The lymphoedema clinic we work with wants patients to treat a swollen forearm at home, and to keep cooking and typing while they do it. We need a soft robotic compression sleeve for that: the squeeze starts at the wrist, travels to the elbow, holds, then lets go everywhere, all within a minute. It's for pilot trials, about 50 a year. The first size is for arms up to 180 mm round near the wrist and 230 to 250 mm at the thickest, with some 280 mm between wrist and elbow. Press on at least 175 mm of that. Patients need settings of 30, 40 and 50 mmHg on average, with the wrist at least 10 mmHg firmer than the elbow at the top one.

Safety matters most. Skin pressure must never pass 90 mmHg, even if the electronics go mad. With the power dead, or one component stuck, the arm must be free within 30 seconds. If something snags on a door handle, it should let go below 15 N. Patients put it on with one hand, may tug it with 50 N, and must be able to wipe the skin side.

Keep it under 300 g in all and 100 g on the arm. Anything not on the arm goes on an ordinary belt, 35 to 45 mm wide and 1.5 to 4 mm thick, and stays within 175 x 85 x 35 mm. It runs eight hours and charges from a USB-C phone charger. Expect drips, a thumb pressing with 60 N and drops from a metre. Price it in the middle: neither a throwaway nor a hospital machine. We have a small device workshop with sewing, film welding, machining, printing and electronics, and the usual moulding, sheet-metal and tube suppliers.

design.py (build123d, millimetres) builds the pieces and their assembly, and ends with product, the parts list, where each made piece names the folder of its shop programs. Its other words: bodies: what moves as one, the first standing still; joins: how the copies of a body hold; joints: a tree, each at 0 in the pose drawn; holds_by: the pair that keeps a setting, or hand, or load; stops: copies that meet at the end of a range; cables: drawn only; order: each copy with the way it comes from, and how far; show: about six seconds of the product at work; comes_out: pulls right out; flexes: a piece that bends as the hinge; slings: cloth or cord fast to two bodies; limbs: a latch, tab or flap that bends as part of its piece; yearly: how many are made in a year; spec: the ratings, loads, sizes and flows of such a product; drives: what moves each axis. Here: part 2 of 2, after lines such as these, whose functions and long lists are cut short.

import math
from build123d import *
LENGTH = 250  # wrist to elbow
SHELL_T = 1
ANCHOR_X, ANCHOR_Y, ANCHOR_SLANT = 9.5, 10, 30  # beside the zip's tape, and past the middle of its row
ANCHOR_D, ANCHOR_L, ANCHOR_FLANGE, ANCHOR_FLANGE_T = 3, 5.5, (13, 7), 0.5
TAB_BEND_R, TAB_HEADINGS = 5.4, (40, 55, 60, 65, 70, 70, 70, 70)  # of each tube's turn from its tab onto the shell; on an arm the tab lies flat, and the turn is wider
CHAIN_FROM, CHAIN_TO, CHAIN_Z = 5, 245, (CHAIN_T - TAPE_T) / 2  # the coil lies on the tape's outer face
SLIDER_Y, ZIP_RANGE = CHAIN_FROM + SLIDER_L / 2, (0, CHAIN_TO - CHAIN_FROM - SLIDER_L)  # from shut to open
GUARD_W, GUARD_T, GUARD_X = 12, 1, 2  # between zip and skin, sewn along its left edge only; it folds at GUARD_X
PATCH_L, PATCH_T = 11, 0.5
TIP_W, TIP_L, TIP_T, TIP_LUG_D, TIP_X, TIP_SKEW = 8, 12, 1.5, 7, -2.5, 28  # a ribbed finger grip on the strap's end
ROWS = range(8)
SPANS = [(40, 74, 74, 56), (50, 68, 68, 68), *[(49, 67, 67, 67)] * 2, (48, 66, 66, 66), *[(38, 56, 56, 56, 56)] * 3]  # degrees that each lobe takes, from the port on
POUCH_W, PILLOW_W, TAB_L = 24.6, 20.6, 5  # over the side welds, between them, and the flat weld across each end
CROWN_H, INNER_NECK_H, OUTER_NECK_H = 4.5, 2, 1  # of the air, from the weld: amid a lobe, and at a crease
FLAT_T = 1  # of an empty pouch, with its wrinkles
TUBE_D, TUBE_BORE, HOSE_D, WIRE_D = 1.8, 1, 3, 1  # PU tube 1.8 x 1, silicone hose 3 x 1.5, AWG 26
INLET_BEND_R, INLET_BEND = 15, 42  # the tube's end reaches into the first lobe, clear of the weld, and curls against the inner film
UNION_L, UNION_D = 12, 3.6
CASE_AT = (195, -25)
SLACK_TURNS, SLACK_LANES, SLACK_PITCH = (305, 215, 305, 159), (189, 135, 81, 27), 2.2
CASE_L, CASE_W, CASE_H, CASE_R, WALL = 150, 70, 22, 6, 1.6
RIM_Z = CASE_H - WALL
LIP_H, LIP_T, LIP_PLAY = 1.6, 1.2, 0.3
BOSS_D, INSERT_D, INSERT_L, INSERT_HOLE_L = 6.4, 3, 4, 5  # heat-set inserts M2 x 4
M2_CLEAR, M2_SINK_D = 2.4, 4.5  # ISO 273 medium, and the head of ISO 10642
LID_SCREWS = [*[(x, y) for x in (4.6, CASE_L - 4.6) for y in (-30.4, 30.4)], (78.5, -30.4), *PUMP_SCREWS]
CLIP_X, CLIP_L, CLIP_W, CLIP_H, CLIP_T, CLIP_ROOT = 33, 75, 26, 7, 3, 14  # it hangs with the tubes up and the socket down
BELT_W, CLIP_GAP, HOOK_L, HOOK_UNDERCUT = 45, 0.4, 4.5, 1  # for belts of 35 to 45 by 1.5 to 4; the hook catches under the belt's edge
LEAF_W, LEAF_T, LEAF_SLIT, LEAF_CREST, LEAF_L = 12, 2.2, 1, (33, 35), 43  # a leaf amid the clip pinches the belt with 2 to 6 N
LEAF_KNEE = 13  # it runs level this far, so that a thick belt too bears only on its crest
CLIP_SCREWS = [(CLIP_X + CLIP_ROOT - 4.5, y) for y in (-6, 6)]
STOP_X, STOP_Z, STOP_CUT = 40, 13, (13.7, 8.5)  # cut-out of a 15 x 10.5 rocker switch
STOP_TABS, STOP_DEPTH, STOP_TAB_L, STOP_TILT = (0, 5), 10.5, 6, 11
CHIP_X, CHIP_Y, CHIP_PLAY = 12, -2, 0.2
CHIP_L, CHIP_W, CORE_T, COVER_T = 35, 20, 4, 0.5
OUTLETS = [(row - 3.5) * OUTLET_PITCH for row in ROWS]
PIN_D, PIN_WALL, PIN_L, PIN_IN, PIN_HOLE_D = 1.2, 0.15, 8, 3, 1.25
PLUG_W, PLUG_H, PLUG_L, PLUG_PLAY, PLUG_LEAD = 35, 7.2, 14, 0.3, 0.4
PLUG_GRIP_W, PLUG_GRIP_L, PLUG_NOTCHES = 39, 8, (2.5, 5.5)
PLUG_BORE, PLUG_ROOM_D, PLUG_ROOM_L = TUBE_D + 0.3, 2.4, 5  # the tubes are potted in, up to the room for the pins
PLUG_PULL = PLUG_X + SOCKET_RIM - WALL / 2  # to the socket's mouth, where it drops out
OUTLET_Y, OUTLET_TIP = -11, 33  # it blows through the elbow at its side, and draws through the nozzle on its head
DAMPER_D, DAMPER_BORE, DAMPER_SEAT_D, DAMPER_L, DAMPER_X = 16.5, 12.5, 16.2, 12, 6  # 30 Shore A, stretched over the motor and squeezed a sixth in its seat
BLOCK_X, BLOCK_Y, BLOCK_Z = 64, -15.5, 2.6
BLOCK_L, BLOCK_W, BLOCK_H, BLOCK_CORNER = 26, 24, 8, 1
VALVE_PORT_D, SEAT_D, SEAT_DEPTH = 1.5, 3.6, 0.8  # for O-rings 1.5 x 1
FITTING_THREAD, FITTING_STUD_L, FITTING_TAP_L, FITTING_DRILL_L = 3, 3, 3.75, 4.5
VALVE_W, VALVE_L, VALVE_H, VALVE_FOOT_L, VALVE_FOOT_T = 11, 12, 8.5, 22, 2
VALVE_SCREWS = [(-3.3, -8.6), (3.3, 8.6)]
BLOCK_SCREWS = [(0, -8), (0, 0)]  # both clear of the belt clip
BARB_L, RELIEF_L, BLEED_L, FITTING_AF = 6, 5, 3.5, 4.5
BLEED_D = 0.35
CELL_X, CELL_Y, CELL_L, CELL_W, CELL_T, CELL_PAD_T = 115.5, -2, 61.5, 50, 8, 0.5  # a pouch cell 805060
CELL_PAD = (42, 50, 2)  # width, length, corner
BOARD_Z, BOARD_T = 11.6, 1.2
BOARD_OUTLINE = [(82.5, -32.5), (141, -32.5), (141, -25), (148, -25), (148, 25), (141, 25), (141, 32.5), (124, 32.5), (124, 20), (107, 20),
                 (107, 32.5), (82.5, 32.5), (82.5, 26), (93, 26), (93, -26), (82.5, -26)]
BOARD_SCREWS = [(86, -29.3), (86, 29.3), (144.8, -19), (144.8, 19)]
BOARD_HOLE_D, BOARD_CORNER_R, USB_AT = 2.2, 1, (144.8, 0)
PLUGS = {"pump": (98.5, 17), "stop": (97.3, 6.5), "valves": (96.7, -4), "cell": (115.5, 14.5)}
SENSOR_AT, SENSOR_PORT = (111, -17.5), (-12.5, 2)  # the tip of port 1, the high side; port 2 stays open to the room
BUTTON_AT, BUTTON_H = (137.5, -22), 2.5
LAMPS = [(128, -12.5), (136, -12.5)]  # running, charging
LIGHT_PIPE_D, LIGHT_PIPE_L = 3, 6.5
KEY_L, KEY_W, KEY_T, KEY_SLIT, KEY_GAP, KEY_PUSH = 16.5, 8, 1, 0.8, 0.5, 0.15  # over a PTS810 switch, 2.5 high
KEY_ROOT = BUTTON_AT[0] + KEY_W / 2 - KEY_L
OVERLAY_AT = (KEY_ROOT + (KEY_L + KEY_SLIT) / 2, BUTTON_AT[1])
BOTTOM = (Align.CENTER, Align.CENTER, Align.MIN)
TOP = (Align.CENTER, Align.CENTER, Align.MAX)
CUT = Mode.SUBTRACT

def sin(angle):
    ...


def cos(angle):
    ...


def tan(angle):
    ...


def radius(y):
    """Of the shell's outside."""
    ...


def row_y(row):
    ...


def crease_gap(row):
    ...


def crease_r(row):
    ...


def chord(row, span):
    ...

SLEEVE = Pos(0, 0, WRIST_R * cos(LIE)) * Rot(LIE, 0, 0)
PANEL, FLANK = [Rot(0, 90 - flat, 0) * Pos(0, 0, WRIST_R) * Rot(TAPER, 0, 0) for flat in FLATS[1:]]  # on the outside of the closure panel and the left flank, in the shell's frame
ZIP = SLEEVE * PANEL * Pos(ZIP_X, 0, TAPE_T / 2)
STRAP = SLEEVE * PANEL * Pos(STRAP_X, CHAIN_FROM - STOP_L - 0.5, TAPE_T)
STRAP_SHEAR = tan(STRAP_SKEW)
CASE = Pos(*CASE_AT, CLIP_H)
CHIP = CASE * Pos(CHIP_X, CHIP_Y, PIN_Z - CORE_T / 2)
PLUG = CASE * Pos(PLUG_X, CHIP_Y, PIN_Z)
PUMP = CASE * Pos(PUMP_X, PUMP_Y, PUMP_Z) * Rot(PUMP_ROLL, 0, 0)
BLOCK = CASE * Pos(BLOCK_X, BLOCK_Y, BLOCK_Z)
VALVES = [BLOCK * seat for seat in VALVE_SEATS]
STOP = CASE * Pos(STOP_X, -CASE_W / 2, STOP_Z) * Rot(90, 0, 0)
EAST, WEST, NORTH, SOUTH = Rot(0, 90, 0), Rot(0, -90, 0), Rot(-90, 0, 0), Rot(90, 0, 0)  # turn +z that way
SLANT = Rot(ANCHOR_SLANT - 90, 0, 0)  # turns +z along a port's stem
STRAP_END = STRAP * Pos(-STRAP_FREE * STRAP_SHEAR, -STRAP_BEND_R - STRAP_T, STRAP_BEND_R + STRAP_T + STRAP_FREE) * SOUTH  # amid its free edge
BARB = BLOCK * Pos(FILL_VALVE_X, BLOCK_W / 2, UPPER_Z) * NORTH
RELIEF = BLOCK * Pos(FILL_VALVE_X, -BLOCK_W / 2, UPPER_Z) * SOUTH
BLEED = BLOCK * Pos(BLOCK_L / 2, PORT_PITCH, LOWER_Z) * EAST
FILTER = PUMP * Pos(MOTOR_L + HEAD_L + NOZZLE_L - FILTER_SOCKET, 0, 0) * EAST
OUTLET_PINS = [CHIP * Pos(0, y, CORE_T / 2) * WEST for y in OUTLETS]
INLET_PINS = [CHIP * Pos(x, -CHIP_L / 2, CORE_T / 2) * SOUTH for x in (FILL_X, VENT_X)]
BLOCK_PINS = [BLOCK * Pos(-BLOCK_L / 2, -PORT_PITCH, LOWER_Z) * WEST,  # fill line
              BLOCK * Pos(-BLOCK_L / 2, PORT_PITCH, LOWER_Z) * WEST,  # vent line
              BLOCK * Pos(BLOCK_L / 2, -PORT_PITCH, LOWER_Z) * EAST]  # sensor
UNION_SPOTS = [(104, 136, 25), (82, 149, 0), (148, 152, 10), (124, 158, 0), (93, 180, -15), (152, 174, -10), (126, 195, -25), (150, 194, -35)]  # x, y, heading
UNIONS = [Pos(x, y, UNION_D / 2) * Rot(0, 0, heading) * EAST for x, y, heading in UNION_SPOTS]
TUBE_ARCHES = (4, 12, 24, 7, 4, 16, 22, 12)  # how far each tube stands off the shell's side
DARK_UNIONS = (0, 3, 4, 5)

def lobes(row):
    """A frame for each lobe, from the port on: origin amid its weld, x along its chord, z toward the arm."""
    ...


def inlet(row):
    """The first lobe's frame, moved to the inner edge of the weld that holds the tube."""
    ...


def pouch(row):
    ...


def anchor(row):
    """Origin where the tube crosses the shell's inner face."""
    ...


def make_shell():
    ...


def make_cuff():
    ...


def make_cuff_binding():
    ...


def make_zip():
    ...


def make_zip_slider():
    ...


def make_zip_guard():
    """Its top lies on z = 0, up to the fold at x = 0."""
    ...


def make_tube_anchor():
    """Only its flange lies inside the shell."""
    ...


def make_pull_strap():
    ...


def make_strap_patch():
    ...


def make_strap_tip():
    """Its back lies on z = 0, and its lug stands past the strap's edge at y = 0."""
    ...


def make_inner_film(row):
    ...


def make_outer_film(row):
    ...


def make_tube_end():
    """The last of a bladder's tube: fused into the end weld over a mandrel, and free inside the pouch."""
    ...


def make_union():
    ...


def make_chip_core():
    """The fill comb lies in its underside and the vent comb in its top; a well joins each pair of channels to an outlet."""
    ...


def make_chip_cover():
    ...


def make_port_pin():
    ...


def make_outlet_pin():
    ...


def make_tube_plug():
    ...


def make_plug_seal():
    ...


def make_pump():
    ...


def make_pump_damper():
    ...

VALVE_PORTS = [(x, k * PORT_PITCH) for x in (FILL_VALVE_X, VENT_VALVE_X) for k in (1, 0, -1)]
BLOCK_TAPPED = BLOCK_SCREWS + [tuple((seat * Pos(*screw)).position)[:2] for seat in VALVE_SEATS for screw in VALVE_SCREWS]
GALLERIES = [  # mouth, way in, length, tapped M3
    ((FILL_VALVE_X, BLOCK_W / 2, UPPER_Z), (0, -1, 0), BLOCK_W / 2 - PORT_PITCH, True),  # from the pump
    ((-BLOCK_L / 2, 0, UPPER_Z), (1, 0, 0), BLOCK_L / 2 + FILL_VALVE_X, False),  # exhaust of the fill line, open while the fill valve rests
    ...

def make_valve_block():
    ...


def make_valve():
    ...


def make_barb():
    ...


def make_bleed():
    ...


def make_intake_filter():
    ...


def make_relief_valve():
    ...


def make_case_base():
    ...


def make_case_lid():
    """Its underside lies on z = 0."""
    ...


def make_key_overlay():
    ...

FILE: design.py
def make_belt_clip():
    throat, tip, inside = CLIP_X + CLIP_ROOT, CLIP_X + CLIP_L, CLIP_T - CLIP_H
    hook = throat + BELT_W + HOOK_UNDERCUT
    with BuildPart() as clip:
        with BuildSketch(Plane.XZ) as profile:
            Polygon((CLIP_X, 0), (CLIP_X, -CLIP_H), (tip, -CLIP_H), (tip, CLIP_T / 2 - CLIP_H), (hook + HOOK_L, -CLIP_GAP), (hook, -CLIP_GAP), (hook + HOOK_UNDERCUT, inside),
                    (throat, inside), (throat, 0), align=None)
            fillet([v for v in profile.vertices() if v.X <= throat and v.Y < -1], 2)
        extrude(amount=CLIP_W / 2, both=True)
        with Locations((throat + 2, 0, 0)):
            Box(LEAF_L + LEAF_SLIT - 2, LEAF_W + 2 * LEAF_SLIT, CLIP_H, align=(Align.MIN, Align.CENTER, Align.MAX), mode=CUT)
        with BuildSketch(Plane.XZ):
            face = [(throat, inside), (throat + LEAF_KNEE, inside), *[(throat + x, -CLIP_GAP) for x in LEAF_CREST], (throat + LEAF_L, inside - CLIP_GAP)]
            Polygon(*[(x, z - LEAF_T) for x, z in face], *face[::-1], align=None)
        extrude(amount=LEAF_W / 2, both=True)
        with BuildSketch(Plane.XY.offset(-CLIP_H)):
            with Locations((CLIP_X + CLIP_L / 2, 0)):
                RectangleRounded(CLIP_L, CLIP_W, 5)
        extrude(amount=CLIP_H, mode=Mode.INTERSECT)
        with Locations(*CLIP_SCREWS):
            Cylinder(INSERT_D / 2, INSERT_L + 0.5, align=TOP, mode=CUT)
    return clip.part


def make_light_pipe():
    with BuildPart() as pipe:
        Cylinder(LIGHT_PIPE_D / 2, LIGHT_PIPE_L, align=BOTTOM)
    return pipe.part


# ---- Electrics
def make_control_board():
    with BuildPart() as board:
        with BuildSketch() as outline:
            Polygon(*BOARD_OUTLINE, align=None)
            fillet(outline.vertices(), BOARD_CORNER_R)
            with Locations(*BOARD_SCREWS):
                Circle(BOARD_HOLE_D / 2, mode=CUT)
        extrude(amount=BOARD_T)
    return board.part


def make_cell():
    with BuildPart() as cell:
        with Locations((0, -2.25, 0)):
            Box(CELL_W, CELL_L - 4.5, CELL_T, align=BOTTOM)
        fillet(cell.edges().filter_by(Axis.Y), 0.3 * CELL_T)
        with Locations((0, CELL_L / 2 - 2.25, CELL_T / 2)):  # the protection board, under tape
            Box(CELL_W - 1.5, 4.5, 3.6)
    return cell.part


def make_cell_pad():
    with BuildPart() as pad:
        with BuildSketch():
            RectangleRounded(*CELL_PAD)
        extrude(amount=CELL_PAD_T)
    return pad.part


def make_stop_switch():
    length, width = STOP_CUT[0] - 0.5, STOP_CUT[1] - 0.3
    with BuildPart() as housing:
        Box(15, 10.5, 1.5, align=BOTTOM)
        fillet(housing.edges().filter_by(Axis.Z), 1)
        chamfer(housing.faces().sort_by(Axis.Z)[-1].edges(), 0.5)
        Box(length, width, STOP_DEPTH, align=TOP)
        with BuildSketch(Plane.XZ):  # snap wedges
            Polygon((length / 2, -0.8), (length / 2, -7), (length / 2 + 0.7, -2.4), align=None)
            mirror(about=Plane.YZ)
        extrude(amount=1.9, both=True)
        with Locations((0, 0, -4)):
            Box(11.2, 6.8, 10, align=BOTTOM, mode=CUT)
        with Locations(Pos(0, 0, 0.75) * SOUTH):
            Cylinder(0.65, 7.7, mode=CUT)
        with Locations(*[(x, 0, -STOP_DEPTH) for x in STOP_TABS]):
            Box(0.8, 2.8, STOP_TAB_L, align=TOP)
    return housing.part


def make_stop_rocker():
    r = 5.4
    with BuildPart() as rocker:
        with BuildSketch(Plane.XZ):
            Circle(r)
            Polygon((0, 1), (-r, 1 + r * tan(STOP_TILT)), (-r, -2), (r, -2), (r, 1 + r * tan(STOP_TILT)), align=None, mode=Mode.INTERSECT)
        extrude(amount=3.25, both=True)
        with Locations(SOUTH):
            Cylinder(0.6, 7.6)
    return rocker.part


# ---- Standard parts
def make_pan_screw():
    with BuildPart() as screw:
        Cylinder(2, 1.6, align=BOTTOM)
        chamfer(screw.edges().sort_by(Axis.Z)[-1], 0.8)
        Cylinder(1, 5, align=TOP)
        with Locations((0, 0, 1.6)):
            Box(2.2, 0.5, 0.9, align=TOP, mode=CUT)
            Box(0.5, 2.2, 0.9, align=TOP, mode=CUT)
    return screw.part


def make_countersunk_screw():
    with BuildPart() as screw:
        Cone(1, M2_SINK_D / 2, M2_SINK_D / 2 - 1, align=TOP)
        Cylinder(1, 6, align=TOP)
        with BuildSketch():
            RegularPolygon(0.65, 6, major_radius=False)
        extrude(amount=-0.8, mode=CUT)
    return screw.part


def make_insert():
    with BuildPart() as insert:
        Cylinder(INSERT_D / 2, INSERT_L, align=TOP)
        Cylinder(1, INSERT_L, align=TOP, mode=CUT)
    return insert.part


def make_o_ring():
    with BuildPart() as ring:
        Torus(1.25, 0.5)
    return ring.part


if __name__ == "__main__":
    tube_end, tube_anchor, union, pin, outlet_pin = make_tube_end(), make_tube_anchor(), make_union(), make_port_pin(), make_outlet_pin()
    chip_cover, valve, o_ring, light_pipe = make_chip_cover(), make_valve(), make_o_ring(), make_light_pipe()
    pan_screw, countersunk_screw, insert = make_pan_screw(), make_countersunk_screw(), make_insert()
    over = Rot(180, 0, 0)
    assembly = Compound(children=[
        SLEEVE * make_shell(),  # Shell-1
        SLEEVE * make_cuff(),  # Cuff-1
        SLEEVE * make_cuff_binding(),  # Cuff binding-1
        ZIP * make_zip(),  # Zip-1
        ZIP * Pos(0, SLIDER_Y, CHAIN_Z) * make_zip_slider(),  # Zip slider-1
        SLEEVE * PANEL * Pos(GUARD_X, 0, -SHELL_T) * make_zip_guard(),  # Zip guard-1
        STRAP * make_pull_strap(),  # Pull strap-1
        STRAP_END * Pos(PATCH_L * STRAP_SHEAR, -PATCH_L) * make_strap_patch(),  # Strap patch-1
        STRAP_END * Pos(TIP_X, 0, PATCH_T) * Rot(0, 0, TIP_SKEW) * make_strap_tip(),  # Strap tip-1
        pouch(0) * make_outer_film(0),  # Outer film 1-1
        pouch(1) * make_outer_film(1),  # Outer film 2-1
        pouch(2) * make_outer_film(2),  # Outer film 3-1
        pouch(3) * make_outer_film(3),  # Outer film 4-1
        pouch(4) * make_outer_film(4),  # Outer film 5-1
        pouch(5) * make_outer_film(5),  # Outer film 6-1
        pouch(6) * make_outer_film(6),  # Outer film 7-1
        pouch(7) * make_outer_film(7),  # Outer film 8-1
        pouch(0) * make_inner_film(0),  # Inner film 1-1
        pouch(1) * make_inner_film(1),  # Inner film 2-1
        pouch(2) * make_inner_film(2),  # Inner film 3-1
        pouch(3) * make_inner_film(3),  # Inner film 4-1
        pouch(4) * make_inner_film(4),  # Inner film 5-1
        pouch(5) * make_inner_film(5),  # Inner film 6-1
        pouch(6) * make_inner_film(6),  # Inner film 7-1
        pouch(7) * make_inner_film(7),  # Inner film 8-1
        *[inlet(row) * tube_end for row in ROWS],  # Tube end
        *[anchor(row) * tube_anchor for row in ROWS],  # Tube anchor
        *[UNIONS[row] * union for row in DARK_UNIONS],  # Black union
        *[UNIONS[row] * union for row in ROWS if row not in DARK_UNIONS],  # White union
        CASE * make_case_base(),  # Case base-1
        CASE * Pos(0, 0, RIM_Z) * make_case_lid(),  # Case lid-1
        CASE * Pos(*OVERLAY_AT, RIM_Z + KEY_T) * make_key_overlay(),  # Key overlay-1
        CASE * make_belt_clip(),  # Belt clip-1
        CHIP * make_chip_core(),  # Chip core-1
        *[CHIP * Pos(0, 0, z) * chip_cover for z in (-COVER_T, CORE_T)],  # Chip cover
        *[place * outlet_pin for place in OUTLET_PINS],  # Outlet pin
        *[place * pin for place in INLET_PINS + BLOCK_PINS],  # Port pin
        PLUG * make_tube_plug(),  # Tube plug-1
        PLUG * WEST * make_plug_seal(),  # Plug seal-1
        PUMP * make_pump(),  # Pump-1
        PUMP * Pos(DAMPER_X, 0, 0) * make_pump_damper(),  # Pump damper-1
        BLOCK * make_valve_block(),  # Valve block-1
        *[place * valve for place in VALVES],  # Solenoid valve
        *[BLOCK * Pos(x, y, BLOCK_H - SEAT_DEPTH / 2) * o_ring for x, y in VALVE_PORTS],  # O-ring
        BARB * make_barb(),  # Hose barb-1
        FILTER * make_intake_filter(),  # Intake filter-1
        RELIEF * make_relief_valve(),  # Relief valve-1
        BLEED * make_bleed(),  # Bleed orifice-1
        CASE * Pos(CELL_X, CELL_Y - 2, WALL) * make_cell_pad(),  # Cell pad-1
        CASE * Pos(CELL_X, CELL_Y, WALL + CELL_PAD_T) * make_cell(),  # Cell-1
        CASE * Pos(0, 0, BOARD_Z) * make_control_board(),  # Control board-1
        STOP * make_stop_switch(),  # Stop switch-1
        STOP * Pos(0, 0, 0.75) * Rot(0, STOP_TILT, 0) * make_stop_rocker(),  # Stop switch rocker-1
        *[CASE * Pos(x, y, CASE_H - LIGHT_PIPE_L) * light_pipe for x, y in LAMPS],  # Light pipe
        *[CASE * Pos(x, y, z) * insert for spots, z in ((LID_SCREWS, RIM_Z - LIP_H), (BOARD_SCREWS, BOARD_Z), (CLIP_SCREWS, 0)) for x, y in spots],  # Insert
        *[CASE * Pos(x, y, CASE_H) * countersunk_screw for x, y in LID_SCREWS],  # Lid screw
        *[BLOCK * Pos(x, y, -BLOCK_Z) * over * countersunk_screw for x, y in BLOCK_SCREWS],  # Block screw, thread lock
        *[place * Pos(x, y, VALVE_FOOT_T) * pan_screw for place in VALVES for x, y in VALVE_SCREWS],  # Valve screw, thread lock
        *[CASE * Pos(x, y, BOARD_Z + BOARD_T) * pan_screw for x, y in BOARD_SCREWS],  # Board screw
        *[CASE * Pos(x, y, WALL) * pan_screw for x, y in CLIP_SCREWS],  # Clip screw
    ])


def at(place, x=0, y=0, z=0):
    """A point of that frame, in the product's."""
    return [round(v, 3) for v in (place * Pos(x, y, z)).position]


def way(place, x=0, y=0, z=0):
    """A direction of that frame, in the product's."""
    return [round(v, 5) for v in (place * Pos(x, y, z)).position - place.position]


def copies(name, count, first=1):
    return [f"{name}-{k}" for k in range(first, first + count)]


def made(folder, material, finish, **more):
    return {"folder": folder, "material": material, "finish": finish, **more}


def bought(name, material, finish, grams, **more):
    return {"bought": name, "material": material, "finish": finish, "grams": grams, **more}


def put(names, direction=(0, 0, 1), travel=30):
    return {"put": [names] if isinstance(names, str) else names, "from": list(direction), "travel": travel}


def bladder(row):
    """Its axis, outer film, inner film and tube."""
    return f"bladder {row + 1}", f"Outer film {row + 1}-1", f"Inner film {row + 1}-1", f"Tube end-{row + 1}"


def bladder_joins(row):
    """One flat radio-frequency weld runs round the two strips and over the tube. No heat comes near the pouch after its leak test:
    transfer tape holds its back on the shell, a bar tack goes through the outer half of its closed tab's weld, and the cemented tube holds its other end."""
    _, outer, inner, tube = bladder(row)
    return [[outer, inner, "weld"], [tube, outer, "weld"], [tube, inner, "weld"], [outer, "Shell-1", "glue"], [outer, "Shell-1", "sew"], [f"Tube anchor-{row + 1}", "Shell-1", "weld"]]


def bladder_step(row):
    name, outer, inner, tube = bladder(row)
    return {"group": name, "steps": [{"put": [outer]}, put(tube, way(inlet(row), z=1), 10), put(inner, way(SLEEVE, y=1))]}


def swing(row):
    """Degrees that the tube's end bends while the crown over it sinks from full to flat on the outer film."""
    back = crease_gap(row) + crease_r(row) * (1 - cos(SPANS[row][0] / 2))
    return round(math.degrees(math.atan(CROWN_H / LEVER) + math.atan((back - FLAT_T - TUBE_D) / LEVER)))


def push(row, bar):
    """Newtons with which all lobes of a bladder press on the arm."""
    return bar / 10 * PILLOW_W * sum(chord(row, span) for span in SPANS[row])


def line(d, finish, *points, ends_on="frame", last=1):
    """A tube, hose or wire through (point, direction) pairs; the last ones may lie on another body."""
    return {"d": d, "finish": finish, "through": [["frame" if k < len(points) - last else ends_on, point, direction] for k, (point, direction) in enumerate(points)]}


def mouth(place, z, out=1):
    """Where a line leaves (out = 1) or enters (-1) the end of a pin or nozzle that stands along that frame's z."""
    return at(place, z=z), way(place, z=out)


def inside(x, y, z, *direction):
    return at(CASE, x, y, z), list(direction)


def sleeve_tube(row):
    (x, y, _), r = UNION_SPOTS[row], radius(row_y(row))
    tab, leaving = map(Vector, mouth(inlet(row) * EAST, TAB_L))
    along = Vector(way(anchor(row), -sin(TAB_HEADINGS[row]), cos(TAB_HEADINGS[row])))
    stem, arch = anchor(row) * SLANT, TUBE_ARCHES[row]
    crest = at(anchor(row), 7, 14, 6.5)
    stray = (y - crest[1]) / 100
    return line(TUBE_D, "clear", (tab, leaving), (tab + (leaving + along) * TAB_BEND_R * tan(leaving.get_angle(along) / 2), along),
                mouth(stem, -ANCHOR_FLANGE_T / sin(ANCHOR_SLANT)), mouth(stem, ANCHOR_L), (crest, [1, 0.3 + 0.3 * stray, 0.1]),
                ([r + arch, crest[1] + 4 + 26 * stray, r + 4], [0.2 + arch / 40, 0.6 * stray, -1]),
                ([(r + arch + x) / 2 - 8, y - 45 * stray, 4 + arch / 4], [1, 1.2 * stray, -0.4]), mouth(UNIONS[row], -UNION_L / 2))


def valve_lead(valve, x, lane, way_round):
    """From a valve's solder pin, by those points, to its place in the plug."""
    return line(WIRE_D, "blue plastic", (at(valve, x, VALVE_L / 2 + 2, 7), way(valve, y=1)), *way_round,
                inside(PLUGS["valves"][0] - 3, PLUGS["valves"][1] + 1.25 * (lane - 1.5), PLUG_Z, 1, 0, 0))


def unit_tube(row):
    side, z, lanes = (row - 3.5) * SLACK_PITCH, TUBE_D / 2 + 0.3, (*SLACK_LANES, CASE_AT[1] + CHIP_Y)
    bends = [(SLACK_TURNS[1], lanes[0] + 2 * side, 1, 0)]
    for k, x in enumerate(SLACK_TURNS):
        east, r = (-1) ** k, (lanes[k] - lanes[k + 1]) / 2
        bends += [(x, lanes[k] + east * side, east, 0), (x + east * r + side, lanes[k] - r, 0, -1), (x, lanes[k + 1] - east * side, -east, 0)]
    return line(TUBE_D, "clear", mouth(UNIONS[row], UNION_L / 2), *[([x, y, z], [dx, dy, 0]) for x, y, dx, dy in bends],
                *[(at(PLUG, -x, OUTLETS[row]), [1, 0, 0]) for x in (PLUG_L + PLUG_GRIP_L, PLUG_ROOM_L)], ends_on="plug", last=2)


PIN_OUT, PLUG_Z, SENSOR_Y = PIN_L - PIN_IN, BOARD_Z + BOARD_T + 2.5, SENSOR_AT[1] + SENSOR_PORT[1]
SENSOR_PIN, SENSOR_SLEEVE = mouth(BLOCK_PINS[2], PIN_OUT), inside(93.3, SENSOR_Y, 16, 1, 0, 0)
SENSOR_RISE = Vector(SENSOR_SLEEVE[0]) - Vector(SENSOR_PIN[0])  # the sensor's tube climbs it in two like bends
BLADDERS = [bladder(row) for row in ROWS]
LEVER = TAB_L / 2 + INLET_BEND_R * sin(INLET_BEND)  # from the middle of the end weld to the tube's tip
FLAT = {bladder(row)[0]: -swing(row) for row in ROWS}
M3_STUD = [{"male": True, "d": FITTING_THREAD, "pitch": 0.5, "from": [0, 0, 0], "to": [0, 0, -FITTING_STUD_L]}]
ZIP_NAME, STOP_NAME = "coil zip no. 3, open end with box and pin, 250 long, self-locking slider", "miniature snap-in rocker switch, 1-pole, 3 A, solder tabs"
LINE_BAR, RELIEF_BAR, STALL_BAR = 0.08, 0.1, 0.5  # 60 mmHg in the fill line at the top setting; 75 mmHg; the most that the pump gives
ROW_BARS = [mmhg / 750 for mmhg in (58, 56, 54, 52, 49, 46, 43, 41)]  # held from wrist to elbow at that setting, 50 in the mean
FILL_SECONDS = (1.6, 2.2, 2.8, 3.5, 4.3, 5.6, 6.7, 7.7)  # until each bladder on an arm passes 20 mmHg; fill and hold take 20, and all vent in 18
FILM_FINISH = "#aeb7c6 frosted plastic"

product = {
    "name": "Soft robotic compression sleeve, worn on the forearm",
    "yearly": 50,  # pilot lots for clinical trials
    "pieces": {
        "Shell": made("shell", "fabric", "#27303c fabric", inside="#0c0f16 fabric"),  # coated nylon that hardly stretches
        "Cuff": made("cuff", "fabric", "#15151a fabric"),
        "Cuff binding": made("cuff_binding", "fabric", "#39404a fabric"),
        "Zip": bought(ZIP_NAME, "fabric", "black fabric", 3),
        "Zip slider": bought(ZIP_NAME, "zinc", "black paint", 1.2),
        "Zip guard": made("zip_guard", "fabric", "#0c0f16 fabric"),
        "Pull strap": made("pull_strap", "fabric", "#1c1b20 fabric"),
        "Strap patch": made("strap_patch", "fabric", "#2e2b33 fabric"),
        "Strap tip": made("strap_tip", "PA12", "black plastic"),
        **{f"{side} film {row + 1}": made(f"{side.lower()}_film_{row + 1}", "fabric", FILM_FINISH, flexible=True) for side in ("Outer", "Inner") for row in ROWS},
        "Tube end": bought("polyurethane tube 1.8 x 1, by the metre", "TPU", "clear", 0.04, flexible=True),  # one length with the tube that runs on to the union
        "Tube anchor": bought("flanged weld-in angle port, 30 degrees, for 1.8 mm tube", "TPU", "black plastic", 0.05),
        "Black union": bought("barbed union for 1 mm tube, black", "PA6", "black plastic", 0.1),
        "White union": bought("barbed union for 1 mm tube, natural", "PA6", "#e4e0c8 plastic", 0.1),
        "Case base": made("case_base", "PA12", "#222428 plastic"),
        "Case lid": made("case_lid", "PA12", "#222428 plastic"),
        "Key overlay": made("key_overlay", "rubber EPDM", "#3a3d44 rubber"),
        "Belt clip": made("belt_clip", "PA12", "#222428 plastic"),
        "Chip core": made("chip_core", "acrylic", "clear"),
        "Chip cover": made("chip_cover", "acrylic", "clear"),

        "Port pin": made("port_pin", "stainless steel 304", "stainless steel"),
        "Outlet pin": made("outlet_pin", "stainless steel 304", "stainless steel"),
        "Tube plug": made("tube_plug", "PA12", "#222428 paint"),
        "Plug seal": made("plug_seal", "rubber EPDM", "grey rubber"),
        "Pump": bought("miniature diaphragm air pump with DC motor, 3 V 0.75 W, 1 l/min, 0.5 bar, suction and pressure ports", "steel, plastic", "light grey plastic", 18),
        "Pump damper": made("pump_damper", "silicone", "black rubber"),
        "Valve block": made("valve_block", "aluminium 6061-T6", "aluminium", threads=[
            *[{"male": False, "d": 2, "pitch": 0.4, "from": [x, y, 0], "to": [x, y, BLOCK_H]} for x, y in BLOCK_TAPPED],
            *[{"male": False, "d": FITTING_THREAD, "pitch": 0.5, "from": m, "to": Vector(m) + Vector(w) * FITTING_TAP_L} for m, w, _, tapped in GALLERIES if tapped]]),
        "Solenoid valve": bought("miniature solenoid valve 3/2 universal, manifold mount with coding pin, 1 mm orifice, 3 V 0.36 W", "steel, copper, PBT", "#35306a plastic", 4.5),
        "O-ring": {"bought": "ORING 1.5x1"},
        "Hose barb": bought("hose barb M3 for 1.5 mm hose, with sealing ring", "brass", "nickel", 0.4, threads=M3_STUD),
        "Intake filter": bought("push-on intake filter, porous polyethylene, 20 um", "HDPE", "white plastic", 0.1),
        "Relief valve": bought("miniature relief valve M3, opens at 0.1 bar", "brass", "brass", 0.7, threads=M3_STUD),
        "Bleed orifice": bought(f"precision orifice M3, {BLEED_D} mm, with sealing ring", "brass", "brass", 0.4, threads=M3_STUD),
        "Cell pad": made("cell_pad", "foam", "grey foam"),
        "Cell": bought("lithium polymer pouch cell 805060, 3.7 V, 3 Ah, with protection board and 10k thermistor", "foil pouch, lithium polymer", "silver foil", 50),
        "Control board": made("control_board", "FR4", "green"),
        "Stop switch": bought(STOP_NAME, "pa66", "black plastic", 1.4),
        "Stop switch rocker": bought(STOP_NAME, "pa66", "red plastic", 0.5),
        "Light pipe": made("light_pipe", "acrylic", "clear"),
        "Insert": {"bought": "INSERT M2x4"},
        "Lid screw": {"bought": "ISO10642 M2x6"},
        "Block screw, thread lock": {"bought": "ISO10642 M2x6"},
        "Valve screw, thread lock": {"bought": "ISO7045 M2x5"},
        "Board screw": {"bought": "ISO7045 M2x5"},
        "Clip screw": {"bought": "ISO7045 M2x5"},
    },
    "bodies": {"frame": ["Shell-1"], "slider": ["Zip slider-1"], "rocker": ["Stop switch rocker-1"], "plug": ["Tube plug-1", "Plug seal-1"], **{name: [tube] for name, _, _, tube in BLADDERS}},
    "joins": [
        *[["Shell-1", name, "sew"] for name in ("Cuff-1", "Cuff binding-1", "Zip-1", "Zip guard-1")],
        ["Zip-1", "Pull strap-1", "sew"],  # box-stitched through tape, shell and guard
        ["Pull strap-1", "Strap patch-1", "sew"],
        ["Strap patch-1", "Strap tip-1", "glue"],
        *[join for row in ROWS for join in bladder_joins(row)],
        *[["Chip core-1", name, "glue"] for name in copies("Chip cover", 2) + copies("Outlet pin", 8) + copies("Port pin", 2)],  # solvent bond; the pins are potted
        *[["Valve block-1", name, "glue"] for name in copies("Port pin", 3, 3)],
        ["Tube plug-1", "Plug seal-1", "glue"],  # cyanoacrylate, all round each hole
        ["Case base-1", "Cell pad-1", "glue"],  # adhesive tape
        ["Case lid-1", "Key overlay-1", "glue"],
        ["Cell pad-1", "Cell-1", "glue"],
        *[["Pump-1", name, "press"] for name in ("Pump damper-1", "Intake filter-1")],
        ["Case base-1", "Stop switch-1", "snap"],
        *[["Case lid-1", name, "glue"] for name in copies("Light pipe", 2)],
        # The inserts are melted in with a hot tip, and hold by their knurl
        *[["Case base-1", name, "press"] for name in copies("Insert", 11)],
        *[["Belt clip-1", name, "press"] for name in copies("Insert", 2, 12)],
    ],
    "joints": [
        *[{"name": name, "type": "hinge", "on": "frame", "moves": name, "at": at(inlet(row), x=TAB_L / 2), "axis": way(inlet(row), y=1), "range": [FLAT[name], 0], "flexes": tube}
          for row, (name, _, _, tube) in enumerate(BLADDERS)],
        {"name": "zip", "type": "slide", "on": "frame", "moves": "slider", "at": at(ZIP, y=SLIDER_Y), "axis": way(ZIP, y=1), "range": list(ZIP_RANGE), "holds_by": ["Zip slider-1", "Zip-1"]},
        {"name": "stop", "type": "hinge", "on": "frame", "moves": "rocker", "at": at(STOP, z=0.75), "axis": way(STOP, y=1), "range": [-2 * STOP_TILT, 0],
         "holds_by": ["Stop switch rocker-1", "Stop switch-1"]},
        {"name": "plug", "type": "slide", "on": "frame", "moves": "plug", "at": at(PLUG), "axis": [-1, 0, 0], "range": [0, PLUG_PULL], "comes_out": True, "holds_by": ["Plug seal-1", "Outlet pin-1"]},
    ],
    "stops": [{"joint": "zip", "at": end, "between": ["Zip slider-1", "Zip-1"]} for end in ZIP_RANGE] + [{"joint": "plug", "at": 0, "between": ["Tube plug-1", "Case base-1"]}],
    "limbs": [{"name": "start key", "of": "Case lid-1", "at": at(CASE, KEY_ROOT, BUTTON_AT[1], RIM_Z + KEY_T / 2), "axis": [0, 1, 0],
               "range": [0, round(math.degrees((KEY_GAP + KEY_PUSH) / (BUTTON_AT[0] - KEY_ROOT)), 1)],
               "box": [[KEY_ROOT, BUTTON_AT[1] - (KEY_W + KEY_SLIT) / 2, -CASE_H / 2], [KEY_ROOT + KEY_L + KEY_SLIT / 2, BUTTON_AT[1] + (KEY_W + KEY_SLIT) / 2, 2 * WALL]]}],
    "slings": [[inner, "frame", name] for name, _, inner, _ in BLADDERS],
    # One pump drives all eight, by the air between their films. Each is rated by the push of all its lobes, 17 to 19 N, taken at that one crown
    "drives": [{"joint": name, "by": [outer, tube], "rated": round(push(row, ROW_BARS[row]) * LEVER / 1000, 2),
                "peak": round(push(row, ROW_BARS[row] * RELIEF_BAR / LINE_BAR) * LEVER / 1000, 2),
                "speed": round(-FLAT[name] / FILL_SECONDS[row], 1)} for row, (name, outer, _, tube) in enumerate(BLADDERS)],
    # Air. Fill: both valves on; filter > pump > fill valve > fill header > graded channels > tubes > bladders, at 0.4 l/min at most.
    #      Hold: the pump keeps the fill line at its pressure with 0.3 l/min, which flows on by the vent channels and the bleed. Each row stands between its fill
    #      and its vent channel, so their ratio sets its pressure and keeps it, whatever the arm's size.
    #      Vent: pump and vent valve off; bladders > vent channels > vent header > vent valve > exhaust. Rest: the fill valve off too, as without power; it opens the fill line to the room.
    #      So there are three ways out: the vent valve, the fill valve with a line and a header of its own, and the bleed, which nothing shuts.
    #      Nothing is sucked out: each bladder keeps the air that takes up its slack, so from the second cycle on the order doesn't hang on the fit.
    #      A fill or a venting that is too slow or too quick, a pressure too high or a low cell drops both valves and sounds the alarm; the watchdog drops them too. The relief valve needs neither.
    # Rails. VBUS: USB-C, 5 V 0.28 A, to the charger U1. VBAT: the cell (plug BT1, with the thermistor) behind the fuse F1, 3.7 V, 1.1 A at the pump's start.
    #        VSW: VBAT behind the stop switch (J3), which cuts pump, valves and controller. +3V0: U2 from VSW, 15 mA.
    # Pump: Q1, 0.25 A, plug J4. Vent valve: Q2, fill valve: Q3, 0.12 A each, plug J5. All three are pulsed down to 3 V. Sounder BZ1: Q4, 0.1 A. No plug fits another's socket.
    # Pressure sensor U4: I2C, on the board, with its tube from the fill line, where the relief valve is too: no bladder stands higher.
    # Start key SW1 steps through means of 30, 40 and 50 mmHg, for which the line is kept at 36, 48 and 60.
    # The unions are cemented splices. Sleeve and unit part at the plug, which keeps the tubes in order; a snag pulls it out, and all eight bladders empty.
    # Tubes and hoses go on over their pins and barbs, and wires end in keyed plugs; each is drawn to the tip or the socket's mouth
    "cables": [
        *[sleeve_tube(row) for row in ROWS],
        *[unit_tube(row) for row in ROWS],
        line(TUBE_D, "clear", mouth(INLET_PINS[0], PIN_OUT), inside(32, -32, 4.6, 1, 0, 0), inside(39.8, -25.6, 4.6, 0, 1, 0), mouth(BLOCK_PINS[0], PIN_OUT, -1)),  # fill line
        line(TUBE_D, "clear", mouth(INLET_PINS[1], PIN_OUT), inside(34.1, -30.1, 6.6, 1, 0, 0.1), inside(39.7, -24.5, 6.9, 0, 1, 0),
             inside(40, -17.6, 6.4, 0, 1, -0.15), mouth(BLOCK_PINS[1], PIN_OUT, -1)),  # vent line
        line(TUBE_D, "clear", SENSOR_PIN, (Vector(SENSOR_PIN[0]) + SENSOR_RISE / 2, Vector(0, SENSOR_RISE.Y, SENSOR_RISE.Z).normalized()), SENSOR_SLEEVE),  # sensor tube
        line(HOSE_D, "white rubber", SENSOR_SLEEVE, inside(SENSOR_AT[0] + SENSOR_PORT[0], SENSOR_Y, 16, 1, 0, 0)),  # its sleeve to the sensor's barb
        line(HOSE_D, "white rubber", mouth(PUMP * Pos(0, OUTLET_Y, 0) * EAST, OUTLET_TIP), mouth(BARB, BARB_L, -1)),  # pump hose
        *[line(WIRE_D, colour, (at(PUMP, -2, 0, 3.5 * side), [-1, 0, 0]), inside(7.5, 19, 14.5 + 2 * side, 0, -1, 0.3), inside(15, 10, 16.5 + side, 1, -0.5, 0),
               inside(37, 3, 16.5 + side, 1, 0, 0), inside(60, 12.5, 16.5 + side, 1, 0.3, 0), inside(PLUGS["pump"][0] - 5, PLUGS["pump"][1] + side, PLUG_Z, 1, 0, 0))
          for side, colour in ((1, "red plastic"), (-1, "black plastic"))],
        *[line(WIRE_D, "orange plastic", (at(STOP, tab, 0, -STOP_DEPTH - STOP_TAB_L), [0, 1, 0]), inside(STOP_X + tab + 1, -3, 13, 0, 1, 0), inside(54, PLUGS["stop"][1] + side, 13.5, 1, 0, 0),
               inside(PLUGS["stop"][0] - 3.5, PLUGS["stop"][1] + side, BOARD_Z + BOARD_T + 1, 1, 0, 0)) for tab, side in zip(STOP_TABS, (0.75, -0.75))],
        *[valve_lead(VALVES[1], x, k, [(at(VALVES[1], x + 5, 12 + 1.25 * k, 6.5), [1, 0, 0])]) for k, x in enumerate((-1, -3.5))],
        *[valve_lead(VALVES[0], x, 2 + k, [inside(65, -27.5 - 1.25 * k, 16.5 - 1.2 * k, 1, 0, 0), inside(75, -24.5, 15.5 - 1.2 * k, 1, 0.2, 0), inside(80.5, -17, 14.5 - 1.2 * k, 0, 1, 0),
                                           inside(80.5, -9, 14 - 1.2 * k, 0, 1, 0)]) for k, x in enumerate((-3.5, -1))],
        *[line(WIRE_D, colour, inside(CELL_X + x, CELL_Y + CELL_L / 2, 6.1, 0, 1, 0), inside(CELL_X + x, 32.5, 10.5, 0, 0, 1), inside(CELL_X + x, 28, PLUG_Z, 0, -1, 0),
               inside(CELL_X + x, PLUGS["cell"][1] + 5, PLUG_Z, 0, -1, 0)) for x, colour in ((2, "red plastic"), (0, "black plastic"), (-2, "yellow plastic"))],
    ],
    "order": [
        *[bladder_step(row) for row in ROWS],
        {"group": "chip", "steps": [{"put": ["Chip core-1"]}, put("Chip cover-1", (0, 0, -1)), put("Chip cover-2"),
                                    put(copies("Outlet pin", 8), (-1, 0, 0)), put(copies("Port pin", 2), (0, -1, 0))]},
        {"group": "valves", "steps": [{"put": ["Valve block-1"]}, put(copies("Port pin", 2, 3), (-1, 0, 0)), put("Bleed orifice-1", (1, 0, 0)), put("Port pin-5", (1, 0, 0)),
                                      put("Hose barb-1", (0, 1, 0)), put("Relief valve-1", (0, -1, 0)),
                                      put(copies("O-ring", 6)), put(copies("Solenoid valve", 2)), put(copies("Valve screw, thread lock", 4))]},
        {"group": "plug", "steps": [{"put": ["Tube plug-1"]}, put("Plug seal-1", (1, 0, 0))]},  # the tubes are potted in first, row 1 on the side away from the rib
        {"group": "pump", "steps": [{"put": ["Pump-1"]}, put("Pump damper-1", (-1, 0, 0)), put("Intake filter-1", (1, 0, 0))]},
        {"group": "clip", "steps": [{"put": ["Belt clip-1"]}, put(copies("Insert", 2, 12))]},
        {"group": "lid", "steps": [{"put": ["Case lid-1"]}, put(copies("Light pipe", 2)), put("Key overlay-1")]},
        {"group": "control unit", "steps": [
            {"put": ["Case base-1"]}, put(copies("Insert", 11)), put("@valves"), put(copies("Block screw, thread lock", 2), (0, 0, -1)),
            put("@clip", (0, 0, -1)), put(copies("Clip screw", 2)), put("@chip"), put("@pump"),
            put(["Stop switch-1", "Stop switch rocker-1"], (0, -1, 0)), put("Cell pad-1"), put("Cell-1"),
            put("Control board-1"), put(copies("Board screw", 4)), put("@lid"), put(copies("Lid screw", len(LID_SCREWS)))]},
        # All is sewn while the shell lies flat, before any film comes near a needle; here it goes onto the wrapped one
        {"put": ["Shell-1"]},
        put("Cuff-1", way(SLEEVE, y=-1), LENGTH + 10),
        put("Cuff binding-1", way(SLEEVE, y=-1), LENGTH),
        put(copies("Tube anchor", 8), way(anchor(0) * SLANT, z=-1), 10),
        put(["Zip-1", "Zip slider-1"], way(ZIP, z=1)),
        put("Zip guard-1", way(ZIP, y=1), LENGTH + 10),
        put("Pull strap-1", way(STRAP, z=1)),
        put("Strap patch-1", way(STRAP, y=-1)),
        put("Strap tip-1", way(STRAP, y=-1)),
        # The tested pouches are taped on cold, each between two quilt lines, and tacked; a bad row is unpicked and peeled off
        *[put(f"@{name}", way(SLEEVE, y=1), LENGTH) for name, *_ in BLADDERS],
        put(copies("Black union", 4) + copies("White union", 4)),
        put("@control unit", travel=40),
        put("@plug", (-1, 0, 0)),
    ],
    "show": [
        {"move": {"zip": ZIP_RANGE[1], **FLAT}, "seconds": 0.7},
        {"move": {"zip": 0}, "seconds": 0.7},
        *[{"move": {name: 0}, "seconds": 0.45} for name in FLAT],
        {"move": {BLADDERS[-1][0]: 0}, "seconds": 0.4},
        {"move": FLAT, "seconds": 0.8},
    ],
    "spec": {
        "grams": 240,  # an estimate: a control unit of about 170, and a sleeve with its tubes of about 70
        "volts": 3.7, "watts": 1.2, "run_hours": 8,  # the mean at most, with the shortest pauses
        "use": "wearable, portable, hand-held", "drop_mm": 1000, "rpm": 4500,
        "loads": [{"in": name, "bar": STALL_BAR} for name in ("Chip core-1", "Valve block-1")] + [{"on": "Pull strap-1", "newtons": 50, "way": way(SLEEVE, y=-1)},
                  {"on": "Case lid-1", "newtons": 60, "way": [0, 0, -1], "at": at(CASE, 103, 0, CASE_H)}],
        "flows": [
            *[{"of": "air", "bar": LINE_BAR, "in": at(inlet(row), x=TAB_L - 0.5), "out": at(lobes(row)[-1], 0, 3, 0)} for row in ROWS],
            {"of": "air", "bar": LINE_BAR, "in": at(INLET_PINS[0], z=PIN_OUT - 0.5), "out": at(OUTLET_PINS[0], z=PIN_OUT - 0.5)},
        ],
    },
}
